**Hand-over after the customer visit: twin ducted-fan flying wing**

The customer is a specialist model maker who sells through hobby dealers. Their club flyers have outgrown trainers and want a fast jet that needs no runway. They need a radio-controlled flying wing with two 40 mm electric ducted fans, 5,000 a year, sold with everything but pack and receiver.

- **Carton:** dealers want it ready built, in 1,150 × 430 × 180 mm inside.
- **Mass:** 650 g at take-off, with pack and receiver.
- **Drive:** 4.8 N static thrust from each fan; no more than 570 W in all at 14.8 V.
- **Pack:** the four-cell 2200 mAh pack that dealers stock, 105 × 34 × 31 mm, 230 g, XT60 plug. It is changed at the field without tools.
- **Receiver:** 16 × 30 × 8 mm, serial output, 5 V.
- **Flight:** full control movement at 160 km/h, and turns of 8 g. It should hold its heading in gusts without help from the flyer's thumb.
- **Launch and landing:** one person throws it, at about 5 g. It lands on grass without wheels. Count on three times its weight on the belly, or 20 N on one wing tip.
- **Weather:** sun, wet grass, 0 to 40 °C.
- **Repair:** a dealer must be able to change a fan, a speed controller or a servo at the bench without cutting the airframe.
- **Cost:** it sells at about €250, so it may leave the factory at no more than €90, electronics included.

They have a router, a laser cutter, small lathes and an assembly bench. Their regular suppliers cover composites, vacuum forming, expanded foams, moulded plastics and rubber, castings, sheet metal, die cutting, circuit boards and stock hobby electronics.

---

**What the throw, the turn and the landing ask**

At 8 g the 230 g pack presses on its floor with 0.23 × 9.81 × 8 = 18 N. A 5 g throw pulls it aft with 11 N. At 160 km/h the air's dynamic pressure is 1.21 kPa. The tip landing puts 20 N far outboard, where the wing is thinnest. The carton takes a one-piece wing, so I need no joints in the span: 1019 mm across, 383 mm long and about 144 mm high over the fins.

**Fans at the tips**

Two nacelles 62 mm across could sit beside the pack, about 55 mm out. The wires would be short, but one fan would turn the aircraft with only 4.8 × 0.055 = 0.26 N m. At 443 mm out it gives 2.1 N m. Unequal thrust then steers in yaw, and a gyro board uses it to hold the heading, so there is no rudder and no third servo. A fin on each nacelle adds natural stability. The price is long motor wires, and a hard swing if one fan stops. The gyro board therefore cuts both fans when the wing swings faster than 150°/s against the thrust it has asked for. One fan's 3.8 N makes 1.7 N m, which turns an estimated 0.04 kg m² past that limit in 0.06 s. The running fan has no brake and still pushes for a moment as it runs down. Board, servos and receiver get their 5 V from either controller, so that even a dead one leaves a glide to land from. Limit and glide have to be tested at full throttle and in gusts.

**A hollow wing in bead foam**

A laid-up composite shell would be lighter, but its hand work doesn't fit €90. Moulded bead foam does. The supplier's beads weigh 150 g a litre and fill walls down to 3 mm. A solid airframe of about 4 litres would be 600 g of foam alone. I therefore make a closed box of two mouldings: a wing that is solid in its nose and leading edges and ribbed behind them, and a lid glued flush into its back on a 4 mm ledge. Walls are about 3 mm, with 3° of draft on most pockets and 1° on ribs.

**Carbon where the foam is weak**

A 5 × 4 mm carbon tube, 600 mm long, crosses behind the pack bay without a break. At 8 g each half of a 777 g aircraft lifts 30 N at about 208 mm, or 6.3 N m. Over the tube's 7.2 mm³ that is 880 MPa, with no credit for the foam box or for the masses carried outboard, both of which relieve it.

The tube ends 300 mm out. A 6 × 1 mm strip on edge in each leading edge runs on into the nacelle. A 20 N tip landing acts about 174 mm along the strip from the tube's end. That is 3.5 N m over 6 mm³, or 580 MPa if the foam carried nothing.

**A fan that goes into a closed nacelle**

The intake throat is 41 mm and the nozzle 38 mm, and the fan housing is 43 mm outside. It can't enter from either end, so the nacelle splits on its axis. The belly half belongs to the wing, and a closing half is glued on over the fan. Thrust bears on a foam shoulder of about 93 mm², which is 0.05 MPa. Behind the fan, a rolled tube of 0.125 mm PET film forms the duct, and the nacelle round it is only a shell.

A 5000 rpm/V outrunner drives each rotor directly: 14.8 × 5000 = 74,000 rpm unloaded, and about 63,000 loaded by estimate. The motor has 0.027 N m steady and 0.036 N m peak, and its two ball bearings carry the rotor. I estimate 15 A and 3.8 N a fan at 14.8 V, and 4.3 N on a fresh pack. Through the 38 mm nozzle 3.8 N means a jet of 52 m/s, still faster than the 44 m/s of flight.

Rotor and housing are glass-filled nylon, with about 0.35 mm of tip gap. A turned aluminium adapter joins rotor and shaft: its hexagon head takes torque and thrust. Both fans turn the same way, so one set of moulds makes both.

**Elevons on a film**

Each elevon is about 270 mm long and 38 mm deep. At full throw, with a hinge coefficient of 0.25, it asks 1,210 Pa × 0.0102 m² × 0.0377 m × 0.25 = 0.12 N m.

The servo arm is 13.5 mm and the horn's ball stands 26 mm from the hinge, so 45° of servo gives 22° of elevon. At the two ends of that travel the rod passes 10.6 and 8.6 mm from the servo's axis, and 26 and 22 mm from the hinge, so the servo needs up to 0.05 N m. A 9 g class servo gives 0.06 N m steady and 0.18 N m stalled. Stalled with its arm upright, it puts 0.18 / 0.0135 = 13 N into the rod, and at the end of travel up to 0.18 / 0.0086 = 21 N, which rod and horn must stand.

A web of the wing's own foam would be the simplest hinge. At 3 mm thick, bent 22° over a 1.4 mm gap, it would strain about 40%. PET film 0.075 mm thick strains 1%, so film it is, bonded along the upper face.

**Pack, hatch and wiring**

The pack lies in a bay 210 mm long, on hook-and-loop tape and under two straps. The tape's 1,600 mm² needs to hold only 11 N / 1,600 = 0.007 MPa at launch. The pack already touches the front of the bay, so sliding it on its tape can only move the balance aft. By estimate it balances 160 mm aft of the nose, with the neutral point at 169 mm. Heavier fans would use up some of those 9 mm, so the balance must be worked out again with them. The hatch hooks in at the rear and closes on magnets in front. Two finger pockets in the belly give the thrower a grip.

570 W shared by two fans at 14.8 V is 19 A each, which sets 20 A controllers. They lie inboard under slotted covers, so the supply leads stay short and their weight stays off the tips. The three motor wires run out in an open belly channel with plugs on the way. With 5 V from one controller alone, the elevons would die with it. Both regulators therefore feed a dual ideal diode on the gyro board, which draws from either. Two stalled servos, the receiver and the board ask for 1.6 + 0.05 + 0.25 = 1.9 A, and each regulator gives 2 A.

**How 5,000 a year are made**

Steam-chest moulds make the foam pieces. Injection moulds make rotors, housings, horns, covers, straps and skids, each drawn to open without loose cores. Closing halves, fins, horns and covers fit either side. The skids are nylon because they slide on grass; covers and straps are ASA, which stands sun and wet without paint. Hinge films and the gyro's tape are die cut, the pack's tray is laser-cut plywood, and the pushrods are bent wire. Motors, servos, controllers, carbon and plugs are stock goods.

**Building and mending it**

Spar and strips go into the open wing first, then the lid. Each fan is built and balanced on the bench, laid in its nacelle and closed in. Controllers follow, then elevons, and each servo with its rod and horn as a set. Tray, gyro board and harness go in from the hatch side, and the pack last.

Closing halves, covers and servo straps are held by contact glue, which peels. A fan comes out as a whole unit, because its rotor covers the motor's screws.

**Check against the brief**

- **Carton:** met, 1019 × 383 × 144 mm in 1,150 × 430 × 180 mm.
- **Mass 650 g:** missed. I estimate 742 g plus 35 g of wires, 777 g in all. This is the price of affordable foam at 150 g a litre. The 777 − 650 = 127 g, and whatever a better fan adds, must come out of the foam: a lighter bead has to be found and tested, and may ask for thicker walls or more carbon.
- **Thrust 4.8 N a fan:** missed by estimate, 3.8 N at 14.8 V and 4.3 N on a fresh pack. Two such fans would take 444 × (4.8 / 3.8)^1.5 = 630 W for it, so a more efficient rotor must be worked out, with a faster motor to match, which may weigh more.
- **570 W:** met by estimate with the present fans, 2 × 15 × 14.8 = 444 W. Better ones are still to be checked against it, and on a fresh pack against their 20 A controllers.
- **Pack and receiver:** met. The 105 × 34 × 31 mm pack has a bay 210 mm long, at least 41 mm wide and 39 mm high behind its nose; hatch, straps and plug open by hand. The 16 × 30 mm receiver has a pocket of 17 × 31 mm. The bay narrows and rounds off in front, so it won't take a much thicker pack.
- **Full movement at 160 km/h:** to be tested; 0.05 of 0.06 N m leaves a small margin.
- **8 g turns, belly and tip landings:** to be tested. The places to watch are the middle of the spar and the wing just outside its ends. First, the 880 and 580 MPa must be compared with the supplier's bending strengths for tube and strip; whichever falls short needs a larger section.
- **5 g launch:** to be tested, with little asked of the tape.
- **Heading in gusts:** to be tested.
- **Weather:** to be tested, above all the rotor's grip on its adapter when the nylon is damp and warm. The controllers' cooling slots face the wet grass, and a shrink sleeve is their only protection: they need a sealing coat, which isn't in the model yet.
- **Repair:** access is there for all three; clean peeling is to be tested.
- **€90:** not costed; parts, moulds and labour have to be priced for 5,000 a year before release. Bead foam, one fan for both sides, shared left and right pieces, stock electronics and the missing rudder serve it.

I haven't yet worked the lighter foam, the better fan or the controllers' sealing coat into the model below. All three hold up its release, and nobody should throw one before the cut-out and the second 5 V feed have worked on the bench.

design.py (build123d, millimetres) builds the pieces and their assembly, and ends with product, the parts list, where each made piece names the folder of its shop programs. Its other words: bodies: what moves as one, the first standing still; joins: how the copies of a body hold; joints: a tree, each at 0 in the pose drawn; flexible: thin and springy; loops: pins that close a linkage; cables: drawn only; order: each copy with the way it comes from, and how far; show: about six seconds of the product at work; in_place: wound, tied or threaded where it sits; yearly: how many are made in a year; spec: the ratings, loads, sizes and flows of such a product; turn: leaves its place by turning; drives: what moves each axis; balances: it walks, flies, swims or balances; tolerances: datums, sizes and fits that matter, by piece. Part 1 of 3:

FILE: design.py
"""Flying wing of 1019 mm span with two 40 mm ducted fans."""

from functools import cache
from math import cos, hypot, radians, sin, tan

from build123d import *


# Wing coordinates: x out to the right tip, y aft from the nose, z toward the belly. Pairs are (from, to).
RIGHT, LEFT = 1, -1
SIDES = (RIGHT, LEFT)
BELLY, BACK = 1, -1  # the two faces of the wing
FOAM_DRAFT, RIB_DRAFT, DRAFT = 3, 1, 0.6  # in foam, on its ribs, and in hard plastics
GLUE = 0.1  # glue line
LEAD_IN = 0.3
ROOT_R = 0.3  # inside corners of injection mouldings
CLEAR = 32  # how far a pocket's tool reaches past its mouth
UP = (Align.CENTER, Align.CENTER, Align.MIN)
DOWN = (Align.CENTER, Align.CENTER, Align.MAX)

# Wing panels
SPAN, LENGTH = 1019, 383
LE_SWEEP, LE_APEX = 29.25, -7.5  # the leading edges meet ahead of the rounded nose
TE_SWEEP = 12
LE_Z, LE_DIHEDRAL = 0.5, 0.45
TE_Z, TE_DIHEDRAL = 7.2, 1.4  # more than at the leading edge: washout
FLAT_Z, FLAT_DIHEDRAL = 15.5, 1.9  # the flat underside
TE_THICK = 3  # the least that beads fill
ROOT_X = 100
ROOT_CREST, TIP_CREST = -14.5, -11.5  # top of the aerofoil
BELLY_NOSE, BACK_NOSE = 0.27, 0.32  # share of the chord over which each face rises
EASE = 0.15  # how gently each face turns toward the trailing edge
REFLEX_START = 62  # ahead of the trailing edge
RIB_STEPS = (0.005, 0.02, 0.045, 0.08, 0.13, 0.2, 0.29, 0.4, 0.53, 0.66, 0.79, 0.9, 1)  # from the nose to the hinge

# Centre body. Rows: x, leading edge, trailing edge, share of the belly, where the belly starts to fall, share of the hump
BODY_ROWS = (
    (0, 0, 356, 1, 240, 1),
    (10, 1, 350, 1, 238, 0.99),
    (20, 4.5, 337, 0.99, 230, 0.95),
    (30, 9.5, 322.5, 0.93, 208, 0.83),
    (40, 15, 307.5, 0.79, 172, 0.62),
    (50, 20.5, 298.5, 0.59, 138, 0.39),
    (60, 26, 293.5, 0.35, 112, 0.2),
    (70, 31.7, 291.5, 0.14, 98, 0.08),
    (80, 37.3, 291.8, 0.03, 92, 0.02),
)
BODY_RIBS = [row[0] for row in BODY_ROWS] + [ROOT_X - 10, ROOT_X]
NOSE_Z = 6
KEEL_Z, KEEL_NOSE, KEEL_FULL, KEEL_EASE = 35, 100, 2.3, 0.45  # depth of the belly, and its curves
HUMP_Z, HUMP_NOSE, HUMP_FULL, HUMP_END, HUMP_EASE = -34, 46, 1.75, 175, 0.8  # the hump over the battery
GRIP_X, GRIP_Y, GRIP_R = (50, 73), (162, 208), 4  # finger pockets
GRIP_FLOOR, GRIP_RAMP = 7.5, 11  # height of the floor's middle; it falls toward the rear

# Nacelles: (y, radius)
FAN_X, FAN_Z = 443, -12.5
NACELLE_OUTSIDE = ((217, 23.6), (218, 25.2), (221, 26.3), (229, 28), (244, 30), (259, 30.8), (275, 31), (300, 30.2), (330, 27.8), (355, 25), (377, 22.5))
INTAKE = ((218, 22.4), (221, 21.9), (235, 21.3))
NOZZLE_R = 19
WALL_MIDDLE = ((200, 23), (325, 23), (385, 20.5))  # a cone that lies inside the nacelle's wall
CLOSING_FROM = 248  # the closing half starts behind the intake ring
PEG_Y, PEG_OUT, PEG_D, PEG_H = 260, 25.5, 3, 3
RELIEF_Y = (267, 348)  # behind the fan's seat the nacelle is a shell round the thrust tube

# Tip panels. Rows: how far ahead of the trailing edge, x of the outer edge, and the thickness
TIP_ROWS = (
    (0, SPAN / 2, TE_THICK), (10, 508, 3.4), (20, 506.5, 3.8), (30, 505, 4.2), (40, 503.5, 4.5), (50, 502, 4.8), (60, 500.6, 5.1), (70, 499.3, 5.3),
    (80, 498, 5.5), (89, 496.3, 5.5), (97, 493.3, 5.4), (104, 489, 5.2), (110, 483.3, 4.8), (114, 478, 4.4), (117, 473, 3.9), (119, 468, 3.4),
)
TIP_FROM, TIP_FRONT_Z = 450, -4

# In foam of 150 g a litre it is a closed box of two mouldings:
# the wing, solid in its nose and leading edges and ribbed behind them, and a lid that is glued flush into its back
WALL, SHELL, LEDGE = 3, 3.1, 4  # the least wall, and what gives it on the curves of back and nacelles
BODY_SKIN = (-2, 3.3)  # forward and inward from the body's faces: that gives it on their flanks
HOLLOW = ((86, 92), (104, 83.5), (391, 245.5), (391, 305), (124, 248.5), (110, 274), (68, 271), (45, 282), (12, 331))  # (x, y)
HOLLOW_R, LID_Z = 4, -10
RIB_X, RIB_TOP, SEAT_WALL_TOP = (118, 190, 260, 325), -13, -20
WELL_W, WELL_Z, WELLS = 40, 30.8, ((108, 136), (139, 172), (182, 232))  # between the keel's two ribs and its cross walls

# Carbon
SPAR_Y, SPAR_Z, SPAR_D, SPAR_BORE, SPAR_L = 235, 0.5, 5, 4, 600  # it crosses the wire channel
SPAR_WEB = 3.2  # wing and lid each have a rib that is glued to the spar all along
STRIP_T = 1
STIFFENER_ENDS, STIFFENER_H, STIFFENER_SUNK = ((92, 67), (418, 252)), 6, 0.6  # in the solid leading edge, from the body into the nacelle's wall
ELEVON_STRIP_U, ELEVON_STRIP_V, ELEVON_STRIP_W, ELEVON_STRIP_H = (8, 258), 12, 1.3, 3

# Wire way, in its own coordinates: along it from the middle cooling slot, and across it toward the rear
WAY_X, WAY_Y, WAY_SWEEP = 131, 183.2, 20.9
TROUGH_FROM_X, TROUGH_ACROSS = 63, (-14.5, -3.5)
ESC_POCKET, ESC_POCKET_DEEP = (76, 31), 10.5
COVER, COVER_T, COVER_R = (82, 36), 1, 2  # outline
COVER_RIB, COVER_RIB_AT = (68, 1.1, 2), 14.4
VENT, VENT_PITCH, VENTS = (26.5, 5.8), 13.1, 5
CHANNEL_TO, CHANNEL_W, CHANNEL_DEEP = 289, 6, 4.2
TROUGH_R = 1.8  # the floors are rounded; flat in the middle for the wires
LEAD_GROOVE_TO, LEAD_GROOVE_W, LEAD_GROOVE_DEEP = 88, 5, 9
PLUG_POCKET, PLUG_POCKET_W, PLUG_POCKET_DEEP = (195, 244), 12, 6
END_TROUGH_X, END_TROUGH_Y, END_TROUGH_Z = (398.5, 415.5), (283.5, 293.5), -7
WIRE_SLOT_X, WIRE_SLOT_Z = (414.5, 426), -1.6  # in the nacelle's wall, from the trough forward to the fan's key
TUNNEL_X, TUNNEL_Y, TUNNEL_Z = (56, 71), (142, 156), 11.5  # from the bay to the trough, under the hatch

# Elevons, in hinge coordinates: u out along the hinge, v aft, w toward the belly
ELEVON_X, ELEVON_CHORD, ELEVON_GAP = (131.5, 395.5), 38.5, 1.6  # x of the middle of each gap
HINGE_GAP, HINGE_SUNK, HINGE_LAND, HINGE_BEVEL = 1.4, 0.3, 1.5, 21
FILM_U, FILM_W, FILM_T, FILM_R, FILM_TILT = (4, 264), 18, 0.075, 1, 5.5
ELEVON_THROW, SERVO_THROW = 22, 45  # 14 mm at the trailing edge

# Servo: the usual 9 g case, 23 x 12, with a 21-tooth spline
SERVO_U, SERVO_V = 71.8, -82.4  # underside of its ears, and its output
SERVO_L, SERVO_W, SERVO_EARS, EAR_T, EAR_PITCH, EAR_HOLE = 22.8, 12.2, 32.3, 2.5, 27.8, 2
SERVO_UP, SERVO_DOWN, SERVO_AXIS = 6.8, 15.9, 6.1
SERVO_MIDDLE = SERVO_AXIS - SERVO_L / 2
SERVO_SEAMS, SERVO_LEAD_Z = (3.6, -13.2), -11
COLLAR_D, COLLAR_H, GEAR_COVER_D = 11.6, 4, 5.6
SPLINE_D, SPLINE_H, SPLINE_TEETH, SPLINE_TOOTH = 4.8, 3, 21, 0.25
SPLINE_TOP = SERVO_UP + COLLAR_H + SPLINE_H
ARM_HOLES, ARM_T, ARM_HUB_D, ARM_TIP_D, ARM_WEB = (8.5, 11, 13.5), 1.5, 7.2, 4, 1.2
ARM_HOLE, ARM_ROD_HOLE = 1, 1.6  # the outer one is drilled out and countersunk, so that the Z bend threads through
ARM_TOP = SPLINE_TOP + ARM_WEB
ARM_POCKET, SLIT_W, SLIT_L = (10.2, 25.5), 2, 10
SERVO_STRAP, SERVO_STRAP_U, SERVO_STRAP_T, SERVO_STRAP_R = (11, 26), 66.3, 1, 0.5
STRAP_LEG_W, STRAP_LEG_H = 8, 10  # glued between the servo's ends and the foam
SERVO_DRAFT, FOAM_GRIP = 1.5, 0.15  # a side: the pocket grips the case

# Linkage
ROD_D, ROD_BEND, ROD_TAIL = 1.4, 1.4, 5
ROD_M, ROD_PITCH, ROD_THREAD = 1.6, 0.35, 12  # rolled up from the wire
ROD_STEP = ARM_T / 2 + ROD_BEND + 0.15  # half the offset of the Z bend
ROD_U = SERVO_U + ARM_TOP - ARM_T / 2 + ROD_STEP
BALL_V, BALL_W, BALL_D = 2.8, 26, 4
LINK_L, LINK_D, LINK_EYE_D, LINK_EYE_T, LINK_GRIP = 21, 3.6, 6.4, 2.6, 9
STUD_NECK, STUD_HEX, STUD_KEY, STUD_THREAD = 2.2, (4, 1.2), 1.5, 4.8  # across flats and high; the key's socket in the ball
HORN_U, HORN_T, HORN_EYE_D = 84.3, 2, 6.4
FOOT_V, FOOT_W, FOOT_T = (7, 23), 13, 1.3
HORN_ROOT_V, HORN_ROOT_DEEP = (9, 20), 3.4
GUSSET_V, GUSSET_T, GUSSET_H = 11, 1.2, 8
CROSS_RIB_V, CROSS_RIB_L, CROSS_RIB_T, CROSS_RIB_DEEP = 15, 34, 1.3, 3

# Fan unit, in its own coordinates: z aft from the motor's mounting face, x toward the wires. All
SEAT_Y, WIRE_ANGLE = 266, 16
HOUSING_Z, HOUSING_D, HOUSING_BORE = (-9.5, 9.5), 43, 40.6
TUBE_Z, TUBE_T = (7, 86), 0.125  # the thrust tube laps over the housing, behind the wires
KEY_R, KEY_W, KEY_T, NOTCH_W = 24.5, 7, 1.3, 3
SEAT_D, SEAT_BORE, SEAT_PILOT, SEAT_WALL, SKIRT_BORE, SHAFT_HOLE = 20.8, 18, 2.5, 1.6, 18.8, 4.6
VANES, VANE_T, VANE_L = 5, 1.2, 6.5
WINDOW, WINDOW_R, WINDOW_TURNS = (5.5, 3), 6.4, (90, 180, 270)  # in seat and motor: air from behind the blades runs through the windings
ROTOR_D, BLADES, HUB_Z, HUB_D, HUB_WALL = 40, 12, (-8.8, -2.6), 20.4, 1.1
BLADE_ROWS = ((9.4, 3.5, 4.8, 1.1), (14.7, 5.8, 4.3, 1), (20.3, 8, 3.9, 0.9))  # radius, reach round, reach along, thickness
BLADE_CAMBER, BLADE_EDGE = 0.3, 0.6
DOME_Z, DOME_TIP_D, DOME_MIDDLE, BOSS_D, BOSS_TO = -13.5, 8.4, (7.8, -11.8), 7, -3.8
ROTOR_BORE, SLIP, PRESS = 4, 0.02, 0.02  # reamed after moulding
SHANK_D = ROTOR_BORE + 0.045  # the adapter's: it stays tight in the rotor when the nylon is damp and warm
ADAPTER_Z, ADAPTER_AF, ADAPTER_HEAD_H = (DOME_Z, -1), 5, 2
ADAPTER_BORE_DEEP, ADAPTER_VENT = 6, 1.6  # the shaft stops on the bore's floor
M2, M2_PITCH, M2_CLEAR, M2_HEAD, M2_HEAD_H, M2_NUT_AF, M2_NUT_H = 2, 0.4, 2.2, 4, 1.6, 4, 1.6  # ISO 7045 and ISO 10511
NUT_COLLAR = (3.8, 0.6)
M2_SCREW_L = 4

MOTOR_BASE_D, MOTOR_BASE_T, MOTOR_PCD, MOTOR_TUBE_D, MOTOR_TUBE_TO = 17.8, 3, 9, 6.4, 19
STATOR_D, STATOR_Z, STATOR_SLOTS, COIL_OUT = 14, (4.8, 17.8), 9, 1.2
BELL_D, BELL_Z, BELL_END, AIR_GAP = 18.2, (3.5, 22), 2.5, 0.25
SHAFT_D, SHAFT_TIP = 2, ADAPTER_Z[1] - ADAPTER_BORE_DEEP
KNURL_Z = (-4.5, -1.3)  # the plain end ahead of it centres the adapter
BEARING_D, BEARING_B = 5, 2.5  # MR52ZZ
LEAD_STUB_R, LEAD_STUB_T, LEAD_STUB_Z = (10.6, 13), 2.4, (0.3, 6.1)

BAY_Y, BAY_W, BAY_FLOOR, BAY_R = (15, 225), 47, 21, 4  # 210 long
BAY_NOSE_W, BAY_NOSE_R = 41, 3  # ahead of the tray the pack lies on the foam
SHELF_Z, SHELF_TO = 16, 159  # on each side of the tray
HATCH_SEAT, HATCH_PLAY, HATCH_R = -7, 0.5, 14
HATCH_CORNERS = ((25, 14.5), (64, 46), (64, 214), (42, 231))
HATCH_T, HATCH_HOLLOW_FROM = 3.6, 56
HATCH_ROOM, HATCH_CEILING = ((18, 10), (22, 40), (22, 60)), ((10, -11.3), (30, -22), (60, -22))  # (x, y) and (y, z): open in front, and 40 above the tray from y = 30
NOTCH_X, NOTCH_Y, NOTCH_Z, NOTCH_R = (56, 82), (60, 80), 5, 5  # a 16 mm fingertip gets under each side of the hatch, and the bay's air leaves there
TONGUE_W, TONGUE_L, TONGUE_T, HATCH_SWING = 16, 5, 3.5, 15
MAGNET_AT, MAGNET_D, MAGNET_H = (36, 44), 8, 3  # 24 N for both pairs, against 7 N of suction
TRAY_Y, TRAY_T, TRAY_PLAY = (27, 138), 2, 0.4
TRAY_TOP = BAY_FLOOR - TRAY_T
BATTERY, BATTERY_Y = (34, 105, 31), BAY_Y[0]
GRIP_TAPE, GRIP_TAPE_Y = (20, 80, 2), 75  # hook and loop: 80 N in shear, against 11 N at the launch
BATTERY_Z = TRAY_TOP - GRIP_TAPE[2]
STRAP_Y, STRAP_W, STRAP_T, STRAP_SLOT, STRAP_GROOVE = (50, 96), 15, 1.2, (2.4, 17), 2
# Keyed plugs: width, thickness and length of the shrouded half, engagement, pitch, pin, solder cup, and the sheath over the cups.
# As on every XT60 and XT30, plus is the pole at the square side, and minus the one at the chamfered side
XT60 = (16, 8, 16, 8, 7.2, 3.5, (4.6, 3), 7)
XT30 = (10.2, 5.2, 9.5, 5, 5, 2, (2.8, 2), 4.5)
XT60_Y, XT30_AT = 170, (44, 146.5)
CLIP_Y, CLIP_TOP = (WELLS[1][1], WELLS[2][0]), 11  # a slot in the foam stows the XT60; it is lifted out on its leads to be plugged or pulled
BULLET_D, BULLET_L, BULLET_PIN, BULLET_GRIP, BULLET_PITCH = 3.5, 12, 2, 6, 4  # 2 mm bullets in their sleeves: each passes the slot in the nacelle
CONTACT_GRIP = 0.03  # a sprung contact on its pin
ESC, ESC_AT, ESC_CAP = (44, 22, 7), (3, -3), (6.3, 11)
RECEIVER, RECEIVER_AT, RECEIVER_PINS = (16, 30, 8), (38, 80), (0, 10)
BOARD, BOARD_AT, BOARD_R, PAD_T, PAD_R = (42, 24, 1.2), (-38, 115), 2, 2, 1
FEED_CHIP, FEED_CHIP_AT = (2.1, 1.6, 0.6), (2, 0)  # on the board, between the plugs
HEADER_X, HEADER_Y = {"left ESC": 18, "left servo": 14, "receiver": -10, "right servo": -14, "right ESC": -18}, 6.5
PIN_PITCH, PIN, PIN_HOLE, PIN_OUT, PIN_TAIL, SERVO_PLUG = 2.54, 0.64, 1, 6, 3, (2.5, 7.8, 14)  # three-pin servo plug

# Skids and fins
SKID_Y, SKID_W, SKID_R, SKID_T, SKID_FROM_Z = (48, 200), 46, 20, 0.8, 20  # outline
KEEL_PROFILE, KEEL_T, KEEL_TIP_T = ((266, 25), (266, 31.2), (285.5, 43), (290, 30.8), (290, 25)), 3.2, 1.8  # (y, radius)
# A fin on each nacelle. Rows: z from the fan's axis, front, thickness
FIN_ROWS, FIN_REAR = ((-20, 276, 4.6), (-40, 293, 4.2), (-62, 312, 3.9), (-83, 331, 3.6), (-92, 342, 3.5), (-96, 357, 3.4)), 376
FIN_NOSE, FIN_CREST, FIN_EDGE = 0.08, 0.35, 3.1  # shares of the chord, and the trailing edge
FIN_TAB_T, FIN_TAB_Y, FIN_TAB_Z = 3.2, (296, 336), -24.6
LIFT = -FAN_Z - FIN_ROWS[-1][0]

# Wires: outside diameters
BATTERY_WIRE, POWER_WIRE, PHASE_WIRE, SIGNAL_WIRE = 3.2, 2.6, 1.7, 1.1  # 14 and 16 AWG silicone, 18 AWG FEP, and each core of a flat lead
CORES = {-1: "#3a3a3a plastic", 0: "#5a1414 plastic", 1: "#707070 plastic"}  # ground, 5 V and signal
CORE_PITCH, WIRE_BEND = 1.27, 3.1  # the bend's radius is in diameters
PLUS_T, MINUS_T, SIGNAL_T, PAST_ESC_T = -11.8, -8.7, -5.6, 11.5  # lanes across the wire way
POWER_DEEP, ESC_LEAD_DEEP, SERVO_LEAD_DEEP, PHASE_DEEP, PHASE_PITCH = 7, 5.4, 8.8, 2.4, 1.8
LEAD_Z = {"right ESC": -8, "right servo": -9.5, "receiver": -11, "left servo": -8, "left ESC": -11}  # over the gyro's plugs
LEAD_RISE = 23  # over the supply wires
BATTERY_LOOP_Z, BATTERY_LEAD = -18, (2.2, -8)


# ---------------------------------------------------------------- the skin

def slope(angle):
    return tan(radians(angle))


def middle(pair):
    return (pair[0] + pair[1]) / 2


def length(pair):
    return pair[1] - pair[0]


def about(centre, size):
    return centre - size / 2, centre + size / 2


def leading_edge(x):
    return LE_APEX + x * slope(LE_SWEEP), LE_Z - x * slope(LE_DIHEDRAL)


def trailing_edge(x):
    """Its corner on the belly side."""
    return LENGTH - (SPAN / 2 - x) * slope(TE_SWEEP), TE_Z - x * slope(TE_DIHEDRAL)


def underside(x):
    return FLAT_Z - x * slope(FLAT_DIHEDRAL)


def contour(y, front, rear, crown, nose, full, until, ease):
    """Height of a face that rises from its front point to a crown, stays there, and runs out to its rear point."""
    rise = (1 - (1 - min((y - front[0]) / nose, 1)) ** full) ** (1 / full)
    fall = (hypot(max(y - until, 0) / (rear[0] - until), ease) - ease) / (hypot(1, ease) - ease)
    return front[1] + (crown - front[1]) * rise + (rear[1] - crown) * fall


def body_row(x):
    """The row of the centre body at x; outside the body, the plain wing's."""
    plain = (x, leading_edge(x)[0], trailing_edge(x)[0], 0, 0, 0)
    return next((row for row in BODY_ROWS if row[0] == x), plain)


def rib_ends(x):
    _, le, te, belly, _, _ = body_row(x)
    return (le, leading_edge(x)[1] + belly * (NOSE_Z - leading_edge(x)[1])), (te, trailing_edge(x)[1])


def rib_z(x, y, face):
    """Height of the belly or the back at the rib x."""
    _, le, te, belly, falls, hump = body_row(x)
    front, rear = rib_ends(x)
    if face == BELLY:
        wing = contour(y, front, rear, underside(x), BELLY_NOSE * (te - le), 2, te - REFLEX_START, EASE)
        return wing + belly * (contour(y, front, rear, KEEL_Z, KEEL_NOSE, KEEL_FULL, falls, KEEL_EASE) - wing)
    rear, nose = (te, rear[1] - TE_THICK), BACK_NOSE * (te - le)
    crest = ROOT_CREST + (TIP_CREST - ROOT_CREST) * (x - ROOT_X) / (FAN_X - ROOT_X)
    wing = contour(y, front, rear, crest, nose, 2, le + nose, EASE)
    return wing + hump * (contour(y, front, rear, HUMP_Z, HUMP_NOSE, HUMP_FULL, HUMP_END, HUMP_EASE) - wing)


def panel_z(x, y, face):
    """Height of the belly or the back on the straight panel between its two ribs."""
    hinge = trailing_edge(x)[0] - ELEVON_CHORD
    share = min((y - leading_edge(x)[0]) / (hinge - leading_edge(x)[0]), 1)
    ends = []
    for rib_x in (ROOT_X, FAN_X):
        le, te = leading_edge(rib_x)[0], trailing_edge(rib_x)[0]
        ends.append(rib_z(rib_x, le + share * (te - ELEVON_CHORD - le) + max(y - hinge, 0), face))
    return ends[0] + length(ends) * (x - ROOT_X) / (FAN_X - ROOT_X)


def closed_curve(points):
    """One smooth curve through the points, closed by a line."""
    curve = Edge.make_spline([Vector(p) for p in points], parameters=list(range(len(points))))
    return Wire([curve, Edge.make_line(points[-1], points[0])])


def rib(x):
    """The aerofoil at x."""
    (le, le_z), (te, _) = rib_ends(abs(x))
    ys = [le + step * (te - ELEVON_CHORD - le) for step in RIB_STEPS] + [te - ELEVON_CHORD * k / 3 for k in (2, 1, 0)]
    belly, back = ([(x, y, rib_z(abs(x), y, face)) for y in ys] for face in (BELLY, BACK))
    return closed_curve([*belly[::-1], (x, le, le_z), *back])


@cache
def centre_body():
    return Solid.make_loft([rib(x) for x in sorted({side * x for x in BODY_RIBS for side in SIDES})])


@cache
def panel():
    return Solid.make_loft([rib(ROOT_X), rib(FAN_X)], ruled=True)


@cache
def skin():
    """Body and both panels."""
    with BuildPart() as whole:
        add([centre_body(), *both_sides([panel()])])
    return whole.part


def under_lid(gap=0):
    """What lies below the lid's skin."""
    with BuildPart() as rest:
        add([centre_body().moved(Pos(0, BODY_SKIN[0], BODY_SKIN[1] + gap)), *both_sides([panel().moved(Pos(0, 0, SHELL + gap))])])
    return rest.part


@cache
def tip_panel():
    """Lofted through sections that lie parallel to the trailing edge."""
    sections = []
    for ahead, edge, thick in TIP_ROWS:
        points = []
        for k in range(-8, 9):
            turn = radians(k * 90 / 8)
            x = edge - (edge - TIP_FROM) * (1 - cos(turn))
            te, rear_z = trailing_edge(x)[0], trailing_edge(x)[1] - TE_THICK / 2
            centre = rear_z + (TIP_FRONT_Z - rear_z) * ahead / TIP_ROWS[-1][0]
            half = sin(turn) * (thick - TE_THICK) / 2 + TE_THICK / 2 * max(min(k * 0.8, 1), -1)
            points.append((x, te - ahead, centre + half))
        sections.append(closed_curve(points))
    return Solid.make_loft(sections)


NACELLE_PLANE = Plane((FAN_X, 0, FAN_Z), x_dir=(0, 1, 0), z_dir=(-1, 0, 0))  # x aft, y toward the back
FAN_AXIS = Axis((FAN_X, 0, FAN_Z), (0, 1, 0))


@cache
def nacelle():
    """The whole ring, with its intake, the seats of fan and thrust tube, and the nozzle."""
    tail = NACELLE_OUTSIDE[-1]
    front, rear = SEAT_Y + HOUSING_Z[0] - GLUE, SEAT_Y + TUBE_Z[1] + GLUE
    bore, recess, seat = HOUSING_BORE / 2 + LEAD_IN, HOUSING_D / 2, HOUSING_D / 2 + TUBE_T
    with BuildPart() as ring:
        with BuildSketch(NACELLE_PLANE):
            with BuildLine():
                Spline((front, bore), *INTAKE[::-1], *NACELLE_OUTSIDE)
                Polyline(tail, (tail[0], NOZZLE_R), (rear, recess - LEAD_IN), (rear, seat), (SEAT_Y + 1, seat), (SEAT_Y + 1, recess), (front, recess), (front, bore))
            make_face()
        revolve(axis=FAN_AXIS)
    return ring.part


def inside_shell(ys, wall=SHELL):
    """A length of the nacelle, less its wall."""
    inner = [(y, r - wall) for y, r in NACELLE_OUTSIDE if y > CLOSING_FROM - CLEAR]
    with BuildPart() as room:
        with BuildSketch(NACELLE_PLANE):
            with BuildLine():
                Spline(*inner)
                Polyline(inner[-1], (inner[-1][0], 0), (inner[0][0], 0), inner[0])
            make_face()
            add(oblong(ys, (0, CLEAR)), mode=Mode.INTERSECT)
        revolve(axis=FAN_AXIS)
    return room.part


@cache
def wall_middle():
    with BuildPart() as cone:
        with BuildSketch(NACELLE_PLANE):
            Polygon((WALL_MIDDLE[0][0], 0), (WALL_MIDDLE[-1][0], 0), *WALL_MIDDLE[::-1], align=None)
        revolve(axis=FAN_AXIS)
    return cone.part


# ---------------------------------------------------------------- places on the right wing

def at_side(side, p):
    """A point or direction of the right wing, on the given side."""
    p = Vector(p)
    return Vector(side * p.X, p.Y, p.Z)


def level(z, face):
    """A level plane that looks out of the belly or the back. Seen from the back, x runs the other way."""
    return Plane((0, 0, z), x_dir=(face, 0, 0), z_dir=(0, 0, face))


def along(a, b):
    """The plane at a whose x points to b and whose z is as near to the belly's as can be."""
    run = (b - a).normalized()
    return Plane(a, x_dir=run, z_dir=run.cross(Vector(0, 0, 1).cross(run)))


def on_back(x, y, sunk):
    return Vector(x, y, panel_z(x, y, BACK) + sunk)


def on_hinge(u, v, w):
    return HINGE.from_local_coords((u, v, w))


def belly_w(u, v):
    """Height of the underside over the hinge's plane."""
    p = on_hinge(u, v, 10)
    return HINGE.to_local_coords(Vector(p.X, p.Y, panel_z(p.X, p.Y, BELLY))).Z


def on_way(s, t, depth):
    return WAY.from_local_coords((s, t, -depth))


WAY_RUN = Vector(cos(radians(WAY_SWEEP)), sin(radians(WAY_SWEEP)), -cos(radians(WAY_SWEEP)) * slope(FLAT_DIHEDRAL))
WAY = Plane((WAY_X, WAY_Y, underside(WAY_X)), x_dir=WAY_RUN, z_dir=(slope(FLAT_DIHEDRAL), 0, 1))
HINGE = along(*(on_back(x, trailing_edge(x)[0] - ELEVON_CHORD, HINGE_SUNK) for x in ELEVON_X))
FILM = Plane(on_hinge(middle(FILM_U), 0, 0), x_dir=HINGE.x_dir, z_dir=HINGE.z_dir.rotate(Axis((0, 0, 0), HINGE.x_dir), FILM_TILT))
STIFFENER_POINTS = [on_back(x, y, STIFFENER_SUNK) for x, y in STIFFENER_ENDS]
STIFFENER = along(*STIFFENER_POINTS)
STIFFENER_L = round(length(STIFFENER_POINTS).length)
ELEVON_STRIP = Plane(on_hinge(ELEVON_STRIP_U[0], ELEVON_STRIP_V, ELEVON_STRIP_W), x_dir=HINGE.x_dir, z_dir=HINGE.z_dir)
SERVO_SKIN = belly_w(SERVO_STRAP_U, SERVO_V)
SERVO_AXIS_W = SERVO_SKIN - SERVO_STRAP_T - SERVO_W / 2
ARM_PIN = on_hinge(ROD_U - ROD_STEP, SERVO_V, SERVO_AXIS_W + ARM_HOLES[-1])
BALL = on_hinge(ROD_U, BALL_V, BALL_W)
ROD_RUN = BALL - HINGE.x_dir * ROD_STEP - ARM_PIN
ROD_L = round(ROD_RUN.length - LINK_L + LINK_GRIP, 1)


def fan_plane(side):
    """Both fans are the same unit, each turned with its wires inboard."""
    wires = (-side * cos(radians(WIRE_ANGLE)), 0, sin(radians(WIRE_ANGLE)))
    return Plane((side * FAN_X, SEAT_Y, FAN_Z), x_dir=wires, z_dir=(0, 1, 0))


def horn_skin(v):
    """Height of the elevon's underside along the horn's foot."""
    ends = [belly_w(HORN_U, end) for end in FOOT_V]
    return ends[0] + length(ends) * (v - FOOT_V[0]) / length(FOOT_V)


# ---------------------------------------------------------------- pockets in the foam

def rounded(corners, radius=0):
    """A flat outline with rounded corners."""
    with BuildSketch() as outline:
        Polygon(*corners, align=None)
        if radius:
            fillet(outline.vertices(), radius)
    return outline.sketch


def oblong(xs, ys, radius=0):
    return rounded([(xs[0], ys[0]), (xs[1], ys[0]), (xs[1], ys[1]), (xs[0], ys[1])], radius)


def pocket(plane, outline, depth, reach=CLEAR, wall=0, draft=FOAM_DRAFT):
    """The tool for a drafted pocket. The outline lies on the plane, and the floor lies depth below it.
    With a wall, it is the pocket and that much foam round it."""
    rim = outline.face().outer_wire()
    rims = [plane.offset(z) * (rim.offset_2d(z * slope(draft) + wall, Kind.INTERSECTION) if z or wall else rim) for z in (-depth - wall, reach)]
    return Solid.make_loft(rims, ruled=True)


def upstand(outline, top, wall=0):
    """A rib or boss that rises from the belly's skin to the height top."""
    return pocket(level(top + wall, BELLY), outline, 0, KEEL_Z + 1 - top, wall, RIB_DRAFT)


def back_pocket(xs, ys, floor, radius=0, reach=CLEAR, draft=FOAM_DRAFT):
    """A pocket from the back, by the size of its floor."""
    return pocket(level(floor, BACK), oblong((-xs[1], -xs[0]), ys, radius), 0, reach, draft=draft)


def socket(at, d, depth):
    """A round pocket from the back, with its mouth at the point."""
    with BuildPart() as tool:
        with Locations(Vector(at) + Vector(0, 0, depth)):
            Cone(d / 2 + (depth + 1) * slope(FOAM_DRAFT), d / 2, depth + 1, align=DOWN)
    return tool.part


def slit(plane, long, high):
    """The slit from the back for a carbon strip that stands on edge on the plane."""
    floor = Plane(plane.origin + plane.z_dir * high, x_dir=plane.x_dir, z_dir=-plane.z_dir)
    return pocket(floor, oblong((-1, long + 1), about(0, STRIP_T + GLUE)), 0, high + CLEAR / 4)


def film_land():
    with BuildPart() as tool:
        with Locations(FILM.offset(FILM_T / 2)):
            Box(length(FILM_U) + 1, FILM_W + 1, 3, align=DOWN)
    return tool.part


def finger_pocket(wall=0):
    floor = Plane((middle(GRIP_X), middle(GRIP_Y), GRIP_FLOOR)).rotated((-GRIP_RAMP, 0, 0))
    with BuildPart() as tool:
        add(pocket(level(underside(GRIP_X[1]) + 4, BELLY), oblong(GRIP_X, GRIP_Y, GRIP_R + 1), 20, wall=wall))
        split(bisect_by=floor.offset(-wall))
        fillet(tool.faces().sort_by(Axis.Z)[0].edges(), GRIP_R - 1 + wall)
    return tool.part


def elevon_plan(gap):
    """The elevon seen from the belly: its inner end is square to the hinge, its outer end lies fore and aft."""
    inner, outer = [(gap, v) for v in (-5, 50)], []
    for _, v in inner:
        outer.append(((ELEVON_X[1] - gap - HINGE.origin.X - v * HINGE.y_dir.X) / HINGE.x_dir.X, v))
    return [inner[0], *outer, inner[1]]


def elevon_cutout():
    corners = [(u, max(v, -HINGE_GAP / 2)) for u, v in elevon_plan(-ELEVON_GAP / 2 + LEAD_IN)]
    return pocket(HINGE, rounded(corners), 3)


def servo_pockets(wall=0):
    """For case, ears, arm, lead, the strap and its legs."""
    floor, centre = HINGE.offset(SERVO_AXIS_W - SERVO_W / 2), SERVO_V + SERVO_MIDDLE
    case = (SERVO_U - SERVO_DOWN + FOAM_GRIP, SERVO_U + SERVO_UP + 1)
    arm = (SERVO_U + SERVO_UP, SERVO_U + SERVO_UP + ARM_POCKET[0])
    lead_floor, under_strap = HINGE.offset(SERVO_SKIN - LEAD_GROOVE_DEEP + GLUE), HINGE.offset(SERVO_SKIN - SERVO_STRAP_T)
    strap = [size + 2 * GLUE for size in SERVO_STRAP]
    legs = oblong(about(SERVO_STRAP_U, STRAP_LEG_W + 2 * GLUE), about(centre, SERVO_STRAP[1] - 2 * GLUE))
    return [
        pocket(floor, oblong(case, about(centre, SERVO_L - 2 * FOAM_GRIP)), 0, CLEAR, wall, SERVO_DRAFT),
        pocket(floor, oblong(about(SERVO_U + EAR_T / 2, EAR_T - 2 * FOAM_GRIP), about(centre, SERVO_EARS + 2 * GLUE)), 0, CLEAR, wall, SERVO_DRAFT),
        pocket(floor.offset(-0.5), oblong(arm, about(SERVO_V, ARM_POCKET[1] - 1)), 0, CLEAR, wall),
        pocket(lead_floor, oblong(about(SERVO_U + SERVO_LEAD_Z, SLIT_W - 0.6), (SERVO_V, SERVO_V + SERVO_AXIS + SLIT_L)), 0, CLEAR, wall),
        pocket(under_strap, oblong(about(SERVO_STRAP_U, strap[0]), about(centre, strap[1])), 0, 3, wall),
        pocket(under_strap, legs, STRAP_LEG_H + GLUE, 2, wall, SERVO_DRAFT),
    ]


def trough(plane, outline, depth, reach, wall):
    """A pocket whose floor is rounded along the plane's x."""
    with BuildPart() as tool:
        add(pocket(plane, outline, depth, reach, wall))
        floor = tool.faces().sort_by(Axis(plane.origin, plane.z_dir))[0]
        fillet(floor.edges().sort_by(SortBy.LENGTH)[-2:], TROUGH_R + wall)
    return tool.part


def way_pockets(wall=0):
    """The trough, the controller's pocket and its ledge, the channel, the connectors' room and the trough at the nacelle."""
    start = [(TROUGH_FROM_X - WAY_X - t * WAY.y_dir.X) / WAY.x_dir.X for t in TROUGH_ACROSS]
    front, rear = TROUGH_ACROSS
    end_z = underside(END_TROUGH_X[0])
    return [
        pocket(WAY, rounded([(start[0], front), (-ESC[0] / 2, front), (-ESC[0] / 2, rear), (start[1], rear)]), ESC_POCKET_DEEP, CLEAR, wall),
        pocket(WAY, oblong(about(0, ESC_POCKET[0]), about(0, ESC_POCKET[1]), 3), ESC_POCKET_DEEP, 3, wall),
        pocket(WAY, oblong(about(0, COVER[0] + 2 * GLUE), about(0, COVER[1] + 2 * GLUE), COVER_R), COVER_T, 3, wall),
        trough(WAY, oblong((0, CHANNEL_TO), about(0, CHANNEL_W)), CHANNEL_DEEP, 3, wall),
        pocket(WAY, oblong((0, LEAD_GROOVE_TO), about(0, LEAD_GROOVE_W)), LEAD_GROOVE_DEEP, 2, wall),
        trough(WAY, oblong(PLUG_POCKET, about(0, PLUG_POCKET_W)), PLUG_POCKET_DEEP, 3, wall),
        trough(level(end_z, BELLY), oblong(END_TROUGH_X, END_TROUGH_Y), end_z - END_TROUGH_Z, 6, wall),
    ]


@cache
def belly_pockets(wall=0):
    return [finger_pocket(wall), *way_pockets(wall), *servo_pockets(wall)]


def keel_outline(wall=0):
    return oblong(about(FAN_X, KEEL_T + GLUE + 2 * wall), (KEEL_PROFILE[0][0] - GLUE - wall, KEEL_PROFILE[-1][0] + GLUE + wall))


def keel_slot():
    return pocket(level(FAN_Z + KEEL_PROFILE[0][1], BELLY), keel_outline(), 0, 10)


def fin_slot():
    return back_pocket(about(0, FIN_TAB_T), about(middle(FIN_TAB_Y), length(FIN_TAB_Y) + 2 * GLUE), FIN_TAB_Z + GLUE, 0, 10, RIB_DRAFT)


@cache
def back_pockets():
    """Tunnel, wire slot, finger notch, stiffener's slit, and sockets for a magnet and for the closing half's pegs."""
    return [
        back_pocket(TUNNEL_X, TUNNEL_Y, TUNNEL_Z, 1),
        back_pocket(WIRE_SLOT_X, (SEAT_Y - KEY_T - GLUE, END_TROUGH_Y[1]), WIRE_SLOT_Z, 0, WIRE_SLOT_Z - FAN_Z + 1, RIB_DRAFT),
        back_pocket(NOTCH_X, NOTCH_Y, NOTCH_Z, NOTCH_R),
        slit(STIFFENER, STIFFENER_L, STIFFENER_H),
        socket((*MAGNET_AT, HATCH_SEAT), MAGNET_D + GLUE, MAGNET_H),
        *[socket((FAN_X + side * PEG_OUT, PEG_Y, FAN_Z), PEG_D + GLUE, PEG_H + LEAD_IN) for side in SIDES],
    ]


def both_halves(corners, radius=0):
    return rounded([*corners, *[(-x, y) for x, y in corners[::-1]]], radius)


def hollow_plan(grow=0):
    """Seen from the back; grown by the ledge, it is the lid."""
    return pocket(level(LID_Z, BACK), both_halves(HOLLOW, HOLLOW_R + LEDGE), KEEL_Z - LID_Z, wall=grow, draft=RIB_DRAFT)


def seat_wall():
    """On each side of the bay: the hatch's rim lies on its inner half, and the lid's edge is glued to its outer half."""
    with BuildPart() as wall:
        add(upstand(hatch_outline(LEDGE - HATCH_PLAY), SEAT_WALL_TOP))
        add(pocket(level(HATCH_SEAT, BACK), hatch_outline(-WALL - HATCH_PLAY), KEEL_Z - HATCH_SEAT + 2, draft=RIB_DRAFT), mode=Mode.SUBTRACT)
        add(back_pocket(about(0, 2 * HATCH_CORNERS[-1][0] - 2 * WALL), (0, LENGTH), KEEL_Z + 2, 0, 2 * CLEAR, RIB_DRAFT), mode=Mode.SUBTRACT)
    return wall.solids()


@cache
def hollows():
    """Down to the belly's skin: round the ribs, the spar's saddle, the bay's walls and floor, and the pockets in the belly."""
    with BuildPart() as floor:
        add(upstand(oblong(about(0, 2 * HATCH_CORNERS[1][0]), (0, SHELF_TO)), SHELF_Z))
        add(upstand(oblong(about(0, WELL_W + 2 * WALL), (0, SPAR_Y)), BAY_FLOOR))
        add(upstand(oblong(about(0, XT60[1] + 2 * LEDGE), about(middle(CLIP_Y), length(CLIP_Y) - 1)), CLIP_TOP))
    tunnel = upstand(oblong((HATCH_CORNERS[1][0], TUNNEL_X[1] + LEDGE), about(middle(TUNNEL_Y), length(TUNNEL_Y) + 2 * LEDGE)), SEAT_WALL_TOP)
    ribs = [upstand(oblong(about(x, WALL), (0, LENGTH)), RIB_TOP) for x in RIB_X]
    with BuildPart() as room:
        add([centre_body().moved(Pos(0, BODY_SKIN[0], -BODY_SKIN[1])), *both_sides([panel().moved(Pos(0, 0, -WALL))])])
        add(hollow_plan(), mode=Mode.INTERSECT)
        add([floor.part, *seat_wall(), *both_sides([tunnel, *ribs])], mode=Mode.SUBTRACT)
        add(upstand(oblong(about(0, SPAR_L + 2 * WALL), about(SPAR_Y, SPAR_WEB)), SPAR_Z), mode=Mode.SUBTRACT)
        add(both_sides(belly_pockets(WALL)), mode=Mode.SUBTRACT)
    return room.solids()


def lid_recess():
    with BuildPart() as recess:
        add(hollow_plan(LEDGE + GLUE))
        split(bisect_by=level(NOSE_Z, BACK))
        add(under_lid(GLUE), mode=Mode.SUBTRACT)
    return recess.solids().sort_by(SortBy.VOLUME)[-1]


def hatch_outline(grow=0):
    with BuildSketch() as outline:
        add(both_halves(HATCH_CORNERS, HATCH_R))
        if grow:
            offset(amount=grow)
    return outline.sketch


def hatch_tongue():
    """A wedge at the rear. It swings under the lid's rib as the hatch's front comes down; the foam strips off it in the mould."""
    root, tip = HATCH_CORNERS[-1][1] - 1, HATCH_CORNERS[-1][1] + TONGUE_L
    with BuildPart() as tongue:
        with BuildSketch(Plane.YZ):
            Polygon((root, HATCH_SEAT), (tip, HATCH_SEAT), (tip, HATCH_SEAT - TONGUE_T + 0.5), (root, HATCH_SEAT - TONGUE_T - 0.5), align=None)
        extrude(amount=TONGUE_W / 2, both=True)
    return tongue.part


def spar_groove():
    """A round seat all along the saddle, and a notch with drafted walls in each rib."""
    radius = (SPAR_D + GLUE) / 2
    lips = [(SPAR_Y + side * radius, SPAR_Z) for side in SIDES]
    mouth = [(SPAR_Y + side * (radius + CLEAR * slope(FOAM_DRAFT)), SPAR_Z - CLEAR) for side in SIDES]
    with BuildPart() as groove:
        with BuildSketch(Plane.YZ):
            with BuildLine():
                ThreePointArc(lips[0], (SPAR_Y, SPAR_Z + radius), lips[1])
                Polyline(lips[1], *mouth[::-1], lips[0])
            make_face()
        extrude(amount=SPAR_L, both=True)
        add(back_pocket(about(0, SPAR_L + 1), about(SPAR_Y, 3 * SPAR_D), SPAR_Z + SPAR_D), mode=Mode.INTERSECT)
    return groove.part


def hatch_pocket():
    return pocket(level(HATCH_SEAT, BACK), hatch_outline(), 0)


@cache
def bay_pockets():
    """The bay and its nose, the receiver's pocket, grooves under the straps, the wells, the XT60's slot and the spar's groove."""
    deep = BAY_FLOOR - HATCH_SEAT + 1
    return [
        back_pocket(about(0, BAY_NOSE_W), (BAY_Y[0], TRAY_Y[0] + 2 * BAY_R), BATTERY_Z, BAY_NOSE_R, draft=RIB_DRAFT),
        back_pocket(about(0, BAY_W), (TRAY_Y[0], SHELF_TO + BAY_R + 1), BAY_FLOOR, BAY_R, deep),
        back_pocket(about(RECEIVER_AT[0], RECEIVER[0] + 1), about(RECEIVER_AT[1], RECEIVER[1] + 1), SHELF_Z, 1, deep - TRAY_T),
        *[back_pocket(about(0, BAY_W - 4), about(y, STRAP_SLOT[1]), BAY_FLOOR + STRAP_GROOVE, 1, STRAP_GROOVE + 1) for y in STRAP_Y],
        *[back_pocket(about(0, WELL_W), ys, WELL_Z, BAY_R, WELL_Z - BAY_FLOOR + 1, RIB_DRAFT) for ys in WELLS],
        back_pocket(about(0, XT60[1] - 4 * FOAM_GRIP), about(middle(CLIP_Y), length(CLIP_Y) + 2), BAY_FLOOR, 0, BAY_FLOOR - CLIP_TOP + 1, RIB_DRAFT),
        spar_groove(),
    ]


def skid_tool(grow=0):
    return pocket(level(SKID_FROM_Z, BELLY), oblong(about(0, SKID_W + 2 * grow), (SKID_Y[0] - grow, SKID_Y[1] + grow), SKID_R + grow), 0)


def closing_box(play=0):
    with BuildPart() as box:
        with Locations((FAN_X, CLOSING_FROM + play, FAN_Z)):
            Box(80, 150, 40, align=(Align.CENTER, Align.MIN, Align.MAX))
    return box.part


def both_sides(shapes):
    return [*shapes, *(shape.mirror(Plane.YZ) for shape in shapes)]


# ---------------------------------------------------------------- foam pieces

@cache
def make_wing():
    """Body and panels with their ribs, the nacelles' belly halves with their intake rings, and the tips."""
    with BuildPart() as ring:
        add(nacelle())
        add(closing_box(), mode=Mode.SUBTRACT)
    with BuildPart() as relief:
        add(inside_shell(RELIEF_Y))
        add(upstand(keel_outline(WALL), FAN_Z + HOUSING_D / 3), mode=Mode.SUBTRACT)
    with BuildPart() as outer:
        add([panel(), tip_panel()])
        add(wall_middle(), mode=Mode.SUBTRACT)
        add(ring.part)
        add([elevon_cutout(), *relief.solids()], mode=Mode.SUBTRACT)
        add([film_land(), keel_slot()], mode=Mode.SUBTRACT)
    with BuildPart() as skid_recess:
        add(skid_tool(GLUE))
        add(centre_body().moved(Pos(0, 0, -SKID_T - GLUE)), mode=Mode.SUBTRACT)
    with BuildPart() as wing:
        add([centre_body(), *both_sides([outer.part])])
        add([skid_recess.part, lid_recess()], mode=Mode.SUBTRACT)
        add(hatch_pocket(), mode=Mode.SUBTRACT)
        add(hollows(), mode=Mode.SUBTRACT)
        add(bay_pockets(), mode=Mode.SUBTRACT)
        add(both_sides(back_pockets()), mode=Mode.SUBTRACT)
        add(both_sides(belly_pockets()), mode=Mode.SUBTRACT)
    return wing.part


@cache
def make_lid():
    """The back of both panels and of the tail. Its rib sits on the spar, with a notch for the hatch's tongue. Beside the body
    the spar's seat runs on in the skin, which swells over it to keep its wall"""
    seat = (SPAR_D + GLUE) / 2
    with BuildPart() as web:
        add(back_pocket(about(0, SPAR_L), about(SPAR_Y, SPAR_WEB), SPAR_Z, draft=RIB_DRAFT))
        add(skin().moved(Pos(0, 0, SHELL / 2)), mode=Mode.INTERSECT)
        add(upstand(oblong(about(0, TONGUE_W + 2 * HATCH_PLAY), about(SPAR_Y, 2 * SPAR_D)), HATCH_SEAT - TONGUE_T), mode=Mode.SUBTRACT)
    with BuildPart() as lid:
        add(skin())
        with Locations((0, SPAR_Y, SPAR_Z)):
            Cylinder(seat + WALL, 2 * RIB_X[0], rotation=(0, -90, 0))
        add(hollow_plan(LEDGE), mode=Mode.INTERSECT)
        add(under_lid(), mode=Mode.SUBTRACT)
        add(hatch_pocket(), mode=Mode.SUBTRACT)
        add(web.part)
        with Locations((0, SPAR_Y, SPAR_Z)):
            Cylinder(seat, SPAN, rotation=(0, -90, 0), mode=Mode.SUBTRACT)
    return lid.part


def horn_pockets():
    """In the elevon: the foot's recess, and slots for the horn's root and cross rib."""
    front, rear = (on_hinge(HORN_U, v, horn_skin(v) - FOOT_T - GLUE) for v in FOOT_V)
    foot = Plane((front + rear) / 2, x_dir=HINGE.x_dir, z_dir=HINGE.x_dir.cross(rear - front))
    root_floor, rib_floor = horn_skin(middle(HORN_ROOT_V)) - HORN_ROOT_DEEP, horn_skin(CROSS_RIB_V) - CROSS_RIB_DEEP
    return [
        pocket(foot, oblong(about(0, FOOT_W + 2 * GLUE), about(0, length(FOOT_V) + 0.6)), 0, 4),
        pocket(HINGE.offset(root_floor), oblong(about(HORN_U, HORN_T + GLUE), about(middle(HORN_ROOT_V), length(HORN_ROOT_V) + GLUE)), 0, 7),
        pocket(HINGE.offset(rib_floor), oblong(about(HORN_U, CROSS_RIB_L + 2 * GLUE), about(CROSS_RIB_V, CROSS_RIB_T + GLUE)), 0, 6),
    ]

@cache
def make_right_elevon():
    nose, high = HINGE_GAP / 2, 20
    with BuildPart() as blank:
        with BuildSketch(Plane(HINGE.origin, x_dir=HINGE.y_dir, z_dir=HINGE.x_dir)):
            Polygon((nose, -3), (50, -3), (50, high), (nose + (high - HINGE_LAND) * slope(HINGE_BEVEL), high), (nose, HINGE_LAND), align=None)
        extrude(amount=SPAN / 3)
        with BuildSketch(HINGE.offset(-2)):
            Polygon(*elevon_plan(ELEVON_GAP / 2), align=None)
        extrude(amount=high, taper=1, mode=Mode.INTERSECT)
    with BuildPart() as elevon:
        add(panel())
        add(blank.part, mode=Mode.INTERSECT)
        add([film_land(), slit(ELEVON_STRIP, length(ELEVON_STRIP_U), ELEVON_STRIP_H)], mode=Mode.SUBTRACT)
        add(horn_pockets(), mode=Mode.SUBTRACT)
    return elevon.part


@cache
def make_left_elevon():
    with BuildPart() as elevon:
        add(make_right_elevon())
        mirror(about=Plane.YZ, mode=Mode.REPLACE)
    return elevon.part


@cache
def make_closing_half():
    """Closes the duct over the fan, and has a socket for the fin; the same piece on both sides"""
    with BuildPart() as relief:
        add(inside_shell(RELIEF_Y).moved(Pos(-FAN_X, 0, -FAN_Z)))
        add(back_pocket(about(0, FIN_TAB_T + 2 * WALL), about(middle(FIN_TAB_Y), length(FIN_TAB_Y) + 2 * WALL), -HOUSING_D / 3, draft=RIB_DRAFT), mode=Mode.SUBTRACT)
    with BuildPart() as half:
        with Locations((-FAN_X, 0, -FAN_Z)):
            add(nacelle())
            add(closing_box(GLUE), mode=Mode.INTERSECT)
        add([relief.part, fin_slot()], mode=Mode.SUBTRACT)
        with Locations(*[(side * PEG_OUT, PEG_Y, 0) for side in SIDES]):
            Cone(PEG_D / 2 + PEG_H * slope(FOAM_DRAFT), PEG_D / 2, PEG_H, align=UP)
    return half.part


@cache
def make_hatch():
    """The top of the hump: a shell with a rim, solid in front round its magnets, and clear of the pack as it swings"""
    with BuildSketch() as inside_rim:
        add(hatch_outline(-HATCH_PLAY - WALL))
        add(oblong(about(0, 2 * ROOT_X), (HATCH_HOLLOW_FROM, LENGTH)), mode=Mode.INTERSECT)
    with BuildPart() as shell_room:
        add(centre_body().moved(Pos(0, 0, HATCH_T)))
        add(pocket(level(HATCH_SEAT, BELLY), inside_rim.sketch, CLEAR, 2, draft=RIB_DRAFT), mode=Mode.INTERSECT)
    with BuildPart() as front_room:
        with BuildSketch(Plane.YZ):
            Polygon((HATCH_CEILING[0][0], HATCH_SEAT + 1), *HATCH_CEILING, (HATCH_CEILING[-1][0], HATCH_SEAT + 1), align=None)
        extrude(amount=BAY_W, both=True)
        add(pocket(level(HATCH_CEILING[-1][1] - 1, BELLY), both_halves(HATCH_ROOM), 0, draft=RIB_DRAFT), mode=Mode.INTERSECT)
    with BuildPart() as hatch:
        add(centre_body())
        add(pocket(level(HATCH_SEAT, BACK), hatch_outline(-HATCH_PLAY), 0), mode=Mode.INTERSECT)
        add(hatch_tongue())
        add([shell_room.part, front_room.part], mode=Mode.SUBTRACT)
        with Locations(*[(side * MAGNET_AT[0], MAGNET_AT[1], HATCH_SEAT) for side in SIDES]):
            Cone((MAGNET_D + GLUE) / 2, (MAGNET_D + GLUE) / 2 + MAGNET_H * slope(FOAM_DRAFT), MAGNET_H, align=DOWN, mode=Mode.SUBTRACT)
    return hatch.part


def fin_section(z, front, thick):
    steps = (0.005, 0.02, 0.05, 0.1, 0.2, 0.35, 0.55, 0.78, 1)
    half = [(contour(step, (0, 0), (1, FIN_EDGE / 2), thick / 2, FIN_NOSE, 2, FIN_CREST, EASE), front + step * (FIN_REAR - front), z) for step in steps]
    return closed_curve([*half[::-1], (0, front, z), *[(-x, y, z) for x, y, z in half]])


@cache
def make_fin():
    """Its root follows the top of the nacelle, and a tab keys it"""
    root = [(y, -r - GLUE) for y, r in NACELLE_OUTSIDE if y > CLOSING_FROM]
    with BuildPart() as fin:
        add(Solid.make_loft([fin_section(*row) for row in FIN_ROWS]))
        with BuildSketch(Plane.YZ):
            with BuildLine():
                Spline(*root)
                Polyline(root[-1], (root[-1][0], 0), (root[0][0], 0), root[0])
            make_face()
        extrude(amount=10, both=True, mode=Mode.SUBTRACT)
        with BuildSketch(Plane.YZ):
            add(oblong(FIN_TAB_Y, (min(z for _, z in root) - 1, FIN_TAB_Z)))
        extrude(amount=FIN_TAB_T / 2, both=True, taper=1)
    return fin.part


# ---------------------------------------------------------------- hard pieces of the airframe

@cache
def make_belly_skid():
    """A thin shell, flush with the belly."""
    with BuildPart() as skid:
        add(skid_tool())
        add(centre_body(), mode=Mode.INTERSECT)
        add(centre_body().moved(Pos(0, 0, -SKID_T)), mode=Mode.SUBTRACT)
    return skid.part


def make_tip_skid():
    """A keel under the nacelle: y aft, z out from the fan's axis."""
    foot, top = KEEL_PROFILE[0][1], KEEL_PROFILE[2][1]
    with BuildPart() as keel:
        with BuildSketch(Plane.YZ) as side:
            Polygon(*KEEL_PROFILE, align=None)
            fillet(side.vertices().sort_by(Axis.Y)[-1], 2)
        extrude(amount=KEEL_T / 2, both=True, taper=1)
        with BuildSketch(Plane.XZ):
            half = [(KEEL_T / 2 + 0.5, foot - 1), (KEEL_TIP_T / 2, top)]
            Polygon(*half, *[(-x, z) for x, z in half[::-1]], align=None)
        extrude(amount=LENGTH, both=True, mode=Mode.INTERSECT)
    return keel.part


def make_esc_cover():
    """Flush over the controller, with five cooling slots."""
    with BuildPart() as cover:
        with BuildSketch():
            RectangleRounded(*COVER, COVER_R)
            with GridLocations(VENT_PITCH, 1, VENTS, 1):
                SlotOverall(*VENT, rotation=90, mode=Mode.SUBTRACT)
        extrude(amount=-COVER_T)
        with BuildSketch(Plane.XY.offset(-COVER_T)):
            with GridLocations(1, 2 * COVER_RIB_AT, 1, 2):
                Rectangle(*COVER_RIB[:2])
        extrude(amount=-COVER_RIB[2], taper=DRAFT)
        roots = cover.edges().filter_by(Axis.X).filter_by_position(Axis.Z, -COVER_T - GLUE, -COVER_T + GLUE)
        fillet([edge for edge in roots if abs(edge.length - COVER_RIB[0]) < GLUE], ROOT_R)
    return cover.part


def make_servo_strap():
    """A saddle, flush with the belly; its legs reach down the servo's ends."""
    inner, outer = SERVO_L / 2 + SLIP, SERVO_STRAP[1] / 2 - 2 * GLUE
    with BuildPart() as strap:
        with BuildSketch():
            RectangleRounded(*SERVO_STRAP, SERVO_STRAP_R)
        extrude(amount=SERVO_STRAP_T)
        with BuildSketch():
            with GridLocations(1, inner + outer, 1, 2):
                Rectangle(STRAP_LEG_W, outer - inner)
        extrude(amount=-STRAP_LEG_H, taper=1)
    return strap.part


def make_hinge_film():
    with BuildPart() as film:
        with BuildSketch():
            RectangleRounded(length(FILM_U), FILM_W, FILM_R)
        extrude(amount=FILM_T)
    return film.part


def make_tray():
    """Plywood floor under the pack, with slots for the straps"""
    with BuildPart() as tray:
        with BuildSketch():
            with Locations((0, middle(TRAY_Y))):
                RectangleRounded(BAY_W - 2 * TRAY_PLAY, length(TRAY_Y) - 2 * TRAY_PLAY, BAY_R)
            with Locations(*[(side * (BATTERY[0] + STRAP_T) / 2, y) for side in SIDES for y in STRAP_Y]):
                SlotOverall(STRAP_SLOT[1] + 1, STRAP_SLOT[0], rotation=90, mode=Mode.SUBTRACT)
        extrude(amount=TRAY_T)
    return tray.part


# ---------------------------------------------------------------- elevon linkage

def make_horn():
    """x aft from the hinge, z toward the belly. Blade, foot, gussets and cross rib are the same on both sides."""
    side_view = Plane.XZ
    front, rear = FOOT_V
    root_floor = horn_skin(middle(HORN_ROOT_V)) - HORN_ROOT_DEEP
    with BuildPart() as horn:
        with BuildSketch(side_view):
            with BuildLine():
                CenterArc((BALL_V, BALL_W), HORN_EYE_D / 2, 0, 360)
                Line((front + 1, horn_skin(front + 1) - 0.5), (rear - 2, horn_skin(rear - 2) - 0.5))
            make_hull()
            add(oblong(HORN_ROOT_V, (root_floor, horn_skin(HORN_ROOT_V[1]))))
            with Locations((BALL_V, BALL_W)):
                Circle(M2_CLEAR / 2, mode=Mode.SUBTRACT)
        extrude(amount=HORN_T / 2, both=True)
        with BuildSketch(side_view):
            Polygon(*[(v, horn_skin(v) - FOOT_T) for v in FOOT_V], *[(v, horn_skin(v)) for v in FOOT_V[::-1]], align=None)
        extrude(amount=FOOT_W / 2, both=True, taper=DRAFT)
        with BuildSketch(side_view):
            add(oblong(about(CROSS_RIB_V, CROSS_RIB_T), (horn_skin(CROSS_RIB_V) - CROSS_RIB_DEEP, horn_skin(CROSS_RIB_V) + GLUE)))
        extrude(amount=CROSS_RIB_L / 2, both=True, taper=DRAFT)
        base = horn_skin(GUSSET_V) - FOOT_T / 2
        for side in SIDES:
            for out, thick, high in ((0, GUSSET_T, GUSSET_H), (FOOT_W / 2 - 0.5, GUSSET_T - 0.2, FOOT_T)):
                with BuildSketch(side_view.offset(side * out)):
                    add(oblong(about(GUSSET_V, thick), (base, base + high)))
            loft(ruled=True)
    return horn.part


def make_pushrod():
    """From the servo arm's hole along x; a Z bend at the arm, and an M1.6 thread for the ball link."""
    with BuildPart() as rod:
        with BuildLine(Plane.XZ) as path:
            FilletPolyline((-ROD_TAIL, -ROD_STEP), (0, -ROD_STEP), (0, ROD_STEP), (ROD_L, ROD_STEP), radius=ROD_BEND)
        with BuildSketch(Plane((-ROD_TAIL, 0, -ROD_STEP), z_dir=(1, 0, 0))):
            Circle(ROD_D / 2)
        sweep(path=path.line)
        with BuildSketch(Plane((ROD_L, 0, ROD_STEP), z_dir=(-1, 0, 0))):
            Circle(ROD_M / 2)
        extrude(amount=ROD_THREAD)
    return rod.part


def make_ball_link():
    """The eye at the origin, the shank toward -x."""
    with BuildPart() as link:
        Cylinder(LINK_EYE_D / 2, LINK_EYE_T)
        chamfer(link.edges().filter_by(GeomType.CIRCLE), LEAD_IN)
        with BuildSketch():
            Polygon((-2, 0), (-2, LINK_EYE_T / 2 - 0.1), (-7, LINK_D / 2), (-LINK_L + 1, LINK_D / 2), (-LINK_L, LINK_D / 2 - LEAD_IN), (-LINK_L, ROD_M / 2), (-LINK_L + ROD_THREAD, ROD_M / 2), (-LINK_L + ROD_THREAD, 0), align=None)
        revolve(axis=Axis.X)
        Sphere(BALL_D / 2 + 0.03, rotation=(0, 0, 90), mode=Mode.SUBTRACT)
    return link.part


def make_ball_stud():
    """The ball at the origin, the M2 thread toward -z. A key in the ball, or a spanner on the hexagon, holds it against its nut."""
    face = HORN_U + HORN_T / 2 - ROD_U
    with BuildPart() as stud:
        Sphere(BALL_D / 2)
        Cylinder(STUD_NECK / 2, -face, align=DOWN)
        with BuildSketch(Plane.XY.offset(face)):
            RegularPolygon(STUD_HEX[0] / 2, 6, major_radius=False)
        extrude(amount=STUD_HEX[1])
        with Locations((0, 0, face)):
            Cylinder(M2 / 2, STUD_THREAD, align=DOWN)
        chamfer(stud.edges().group_by(Axis.Z)[0], 0.2)
        with BuildSketch():
            RegularPolygon(STUD_KEY / 2, 6, major_radius=False)
        extrude(amount=BALL_D, mode=Mode.SUBTRACT)
    return stud.part
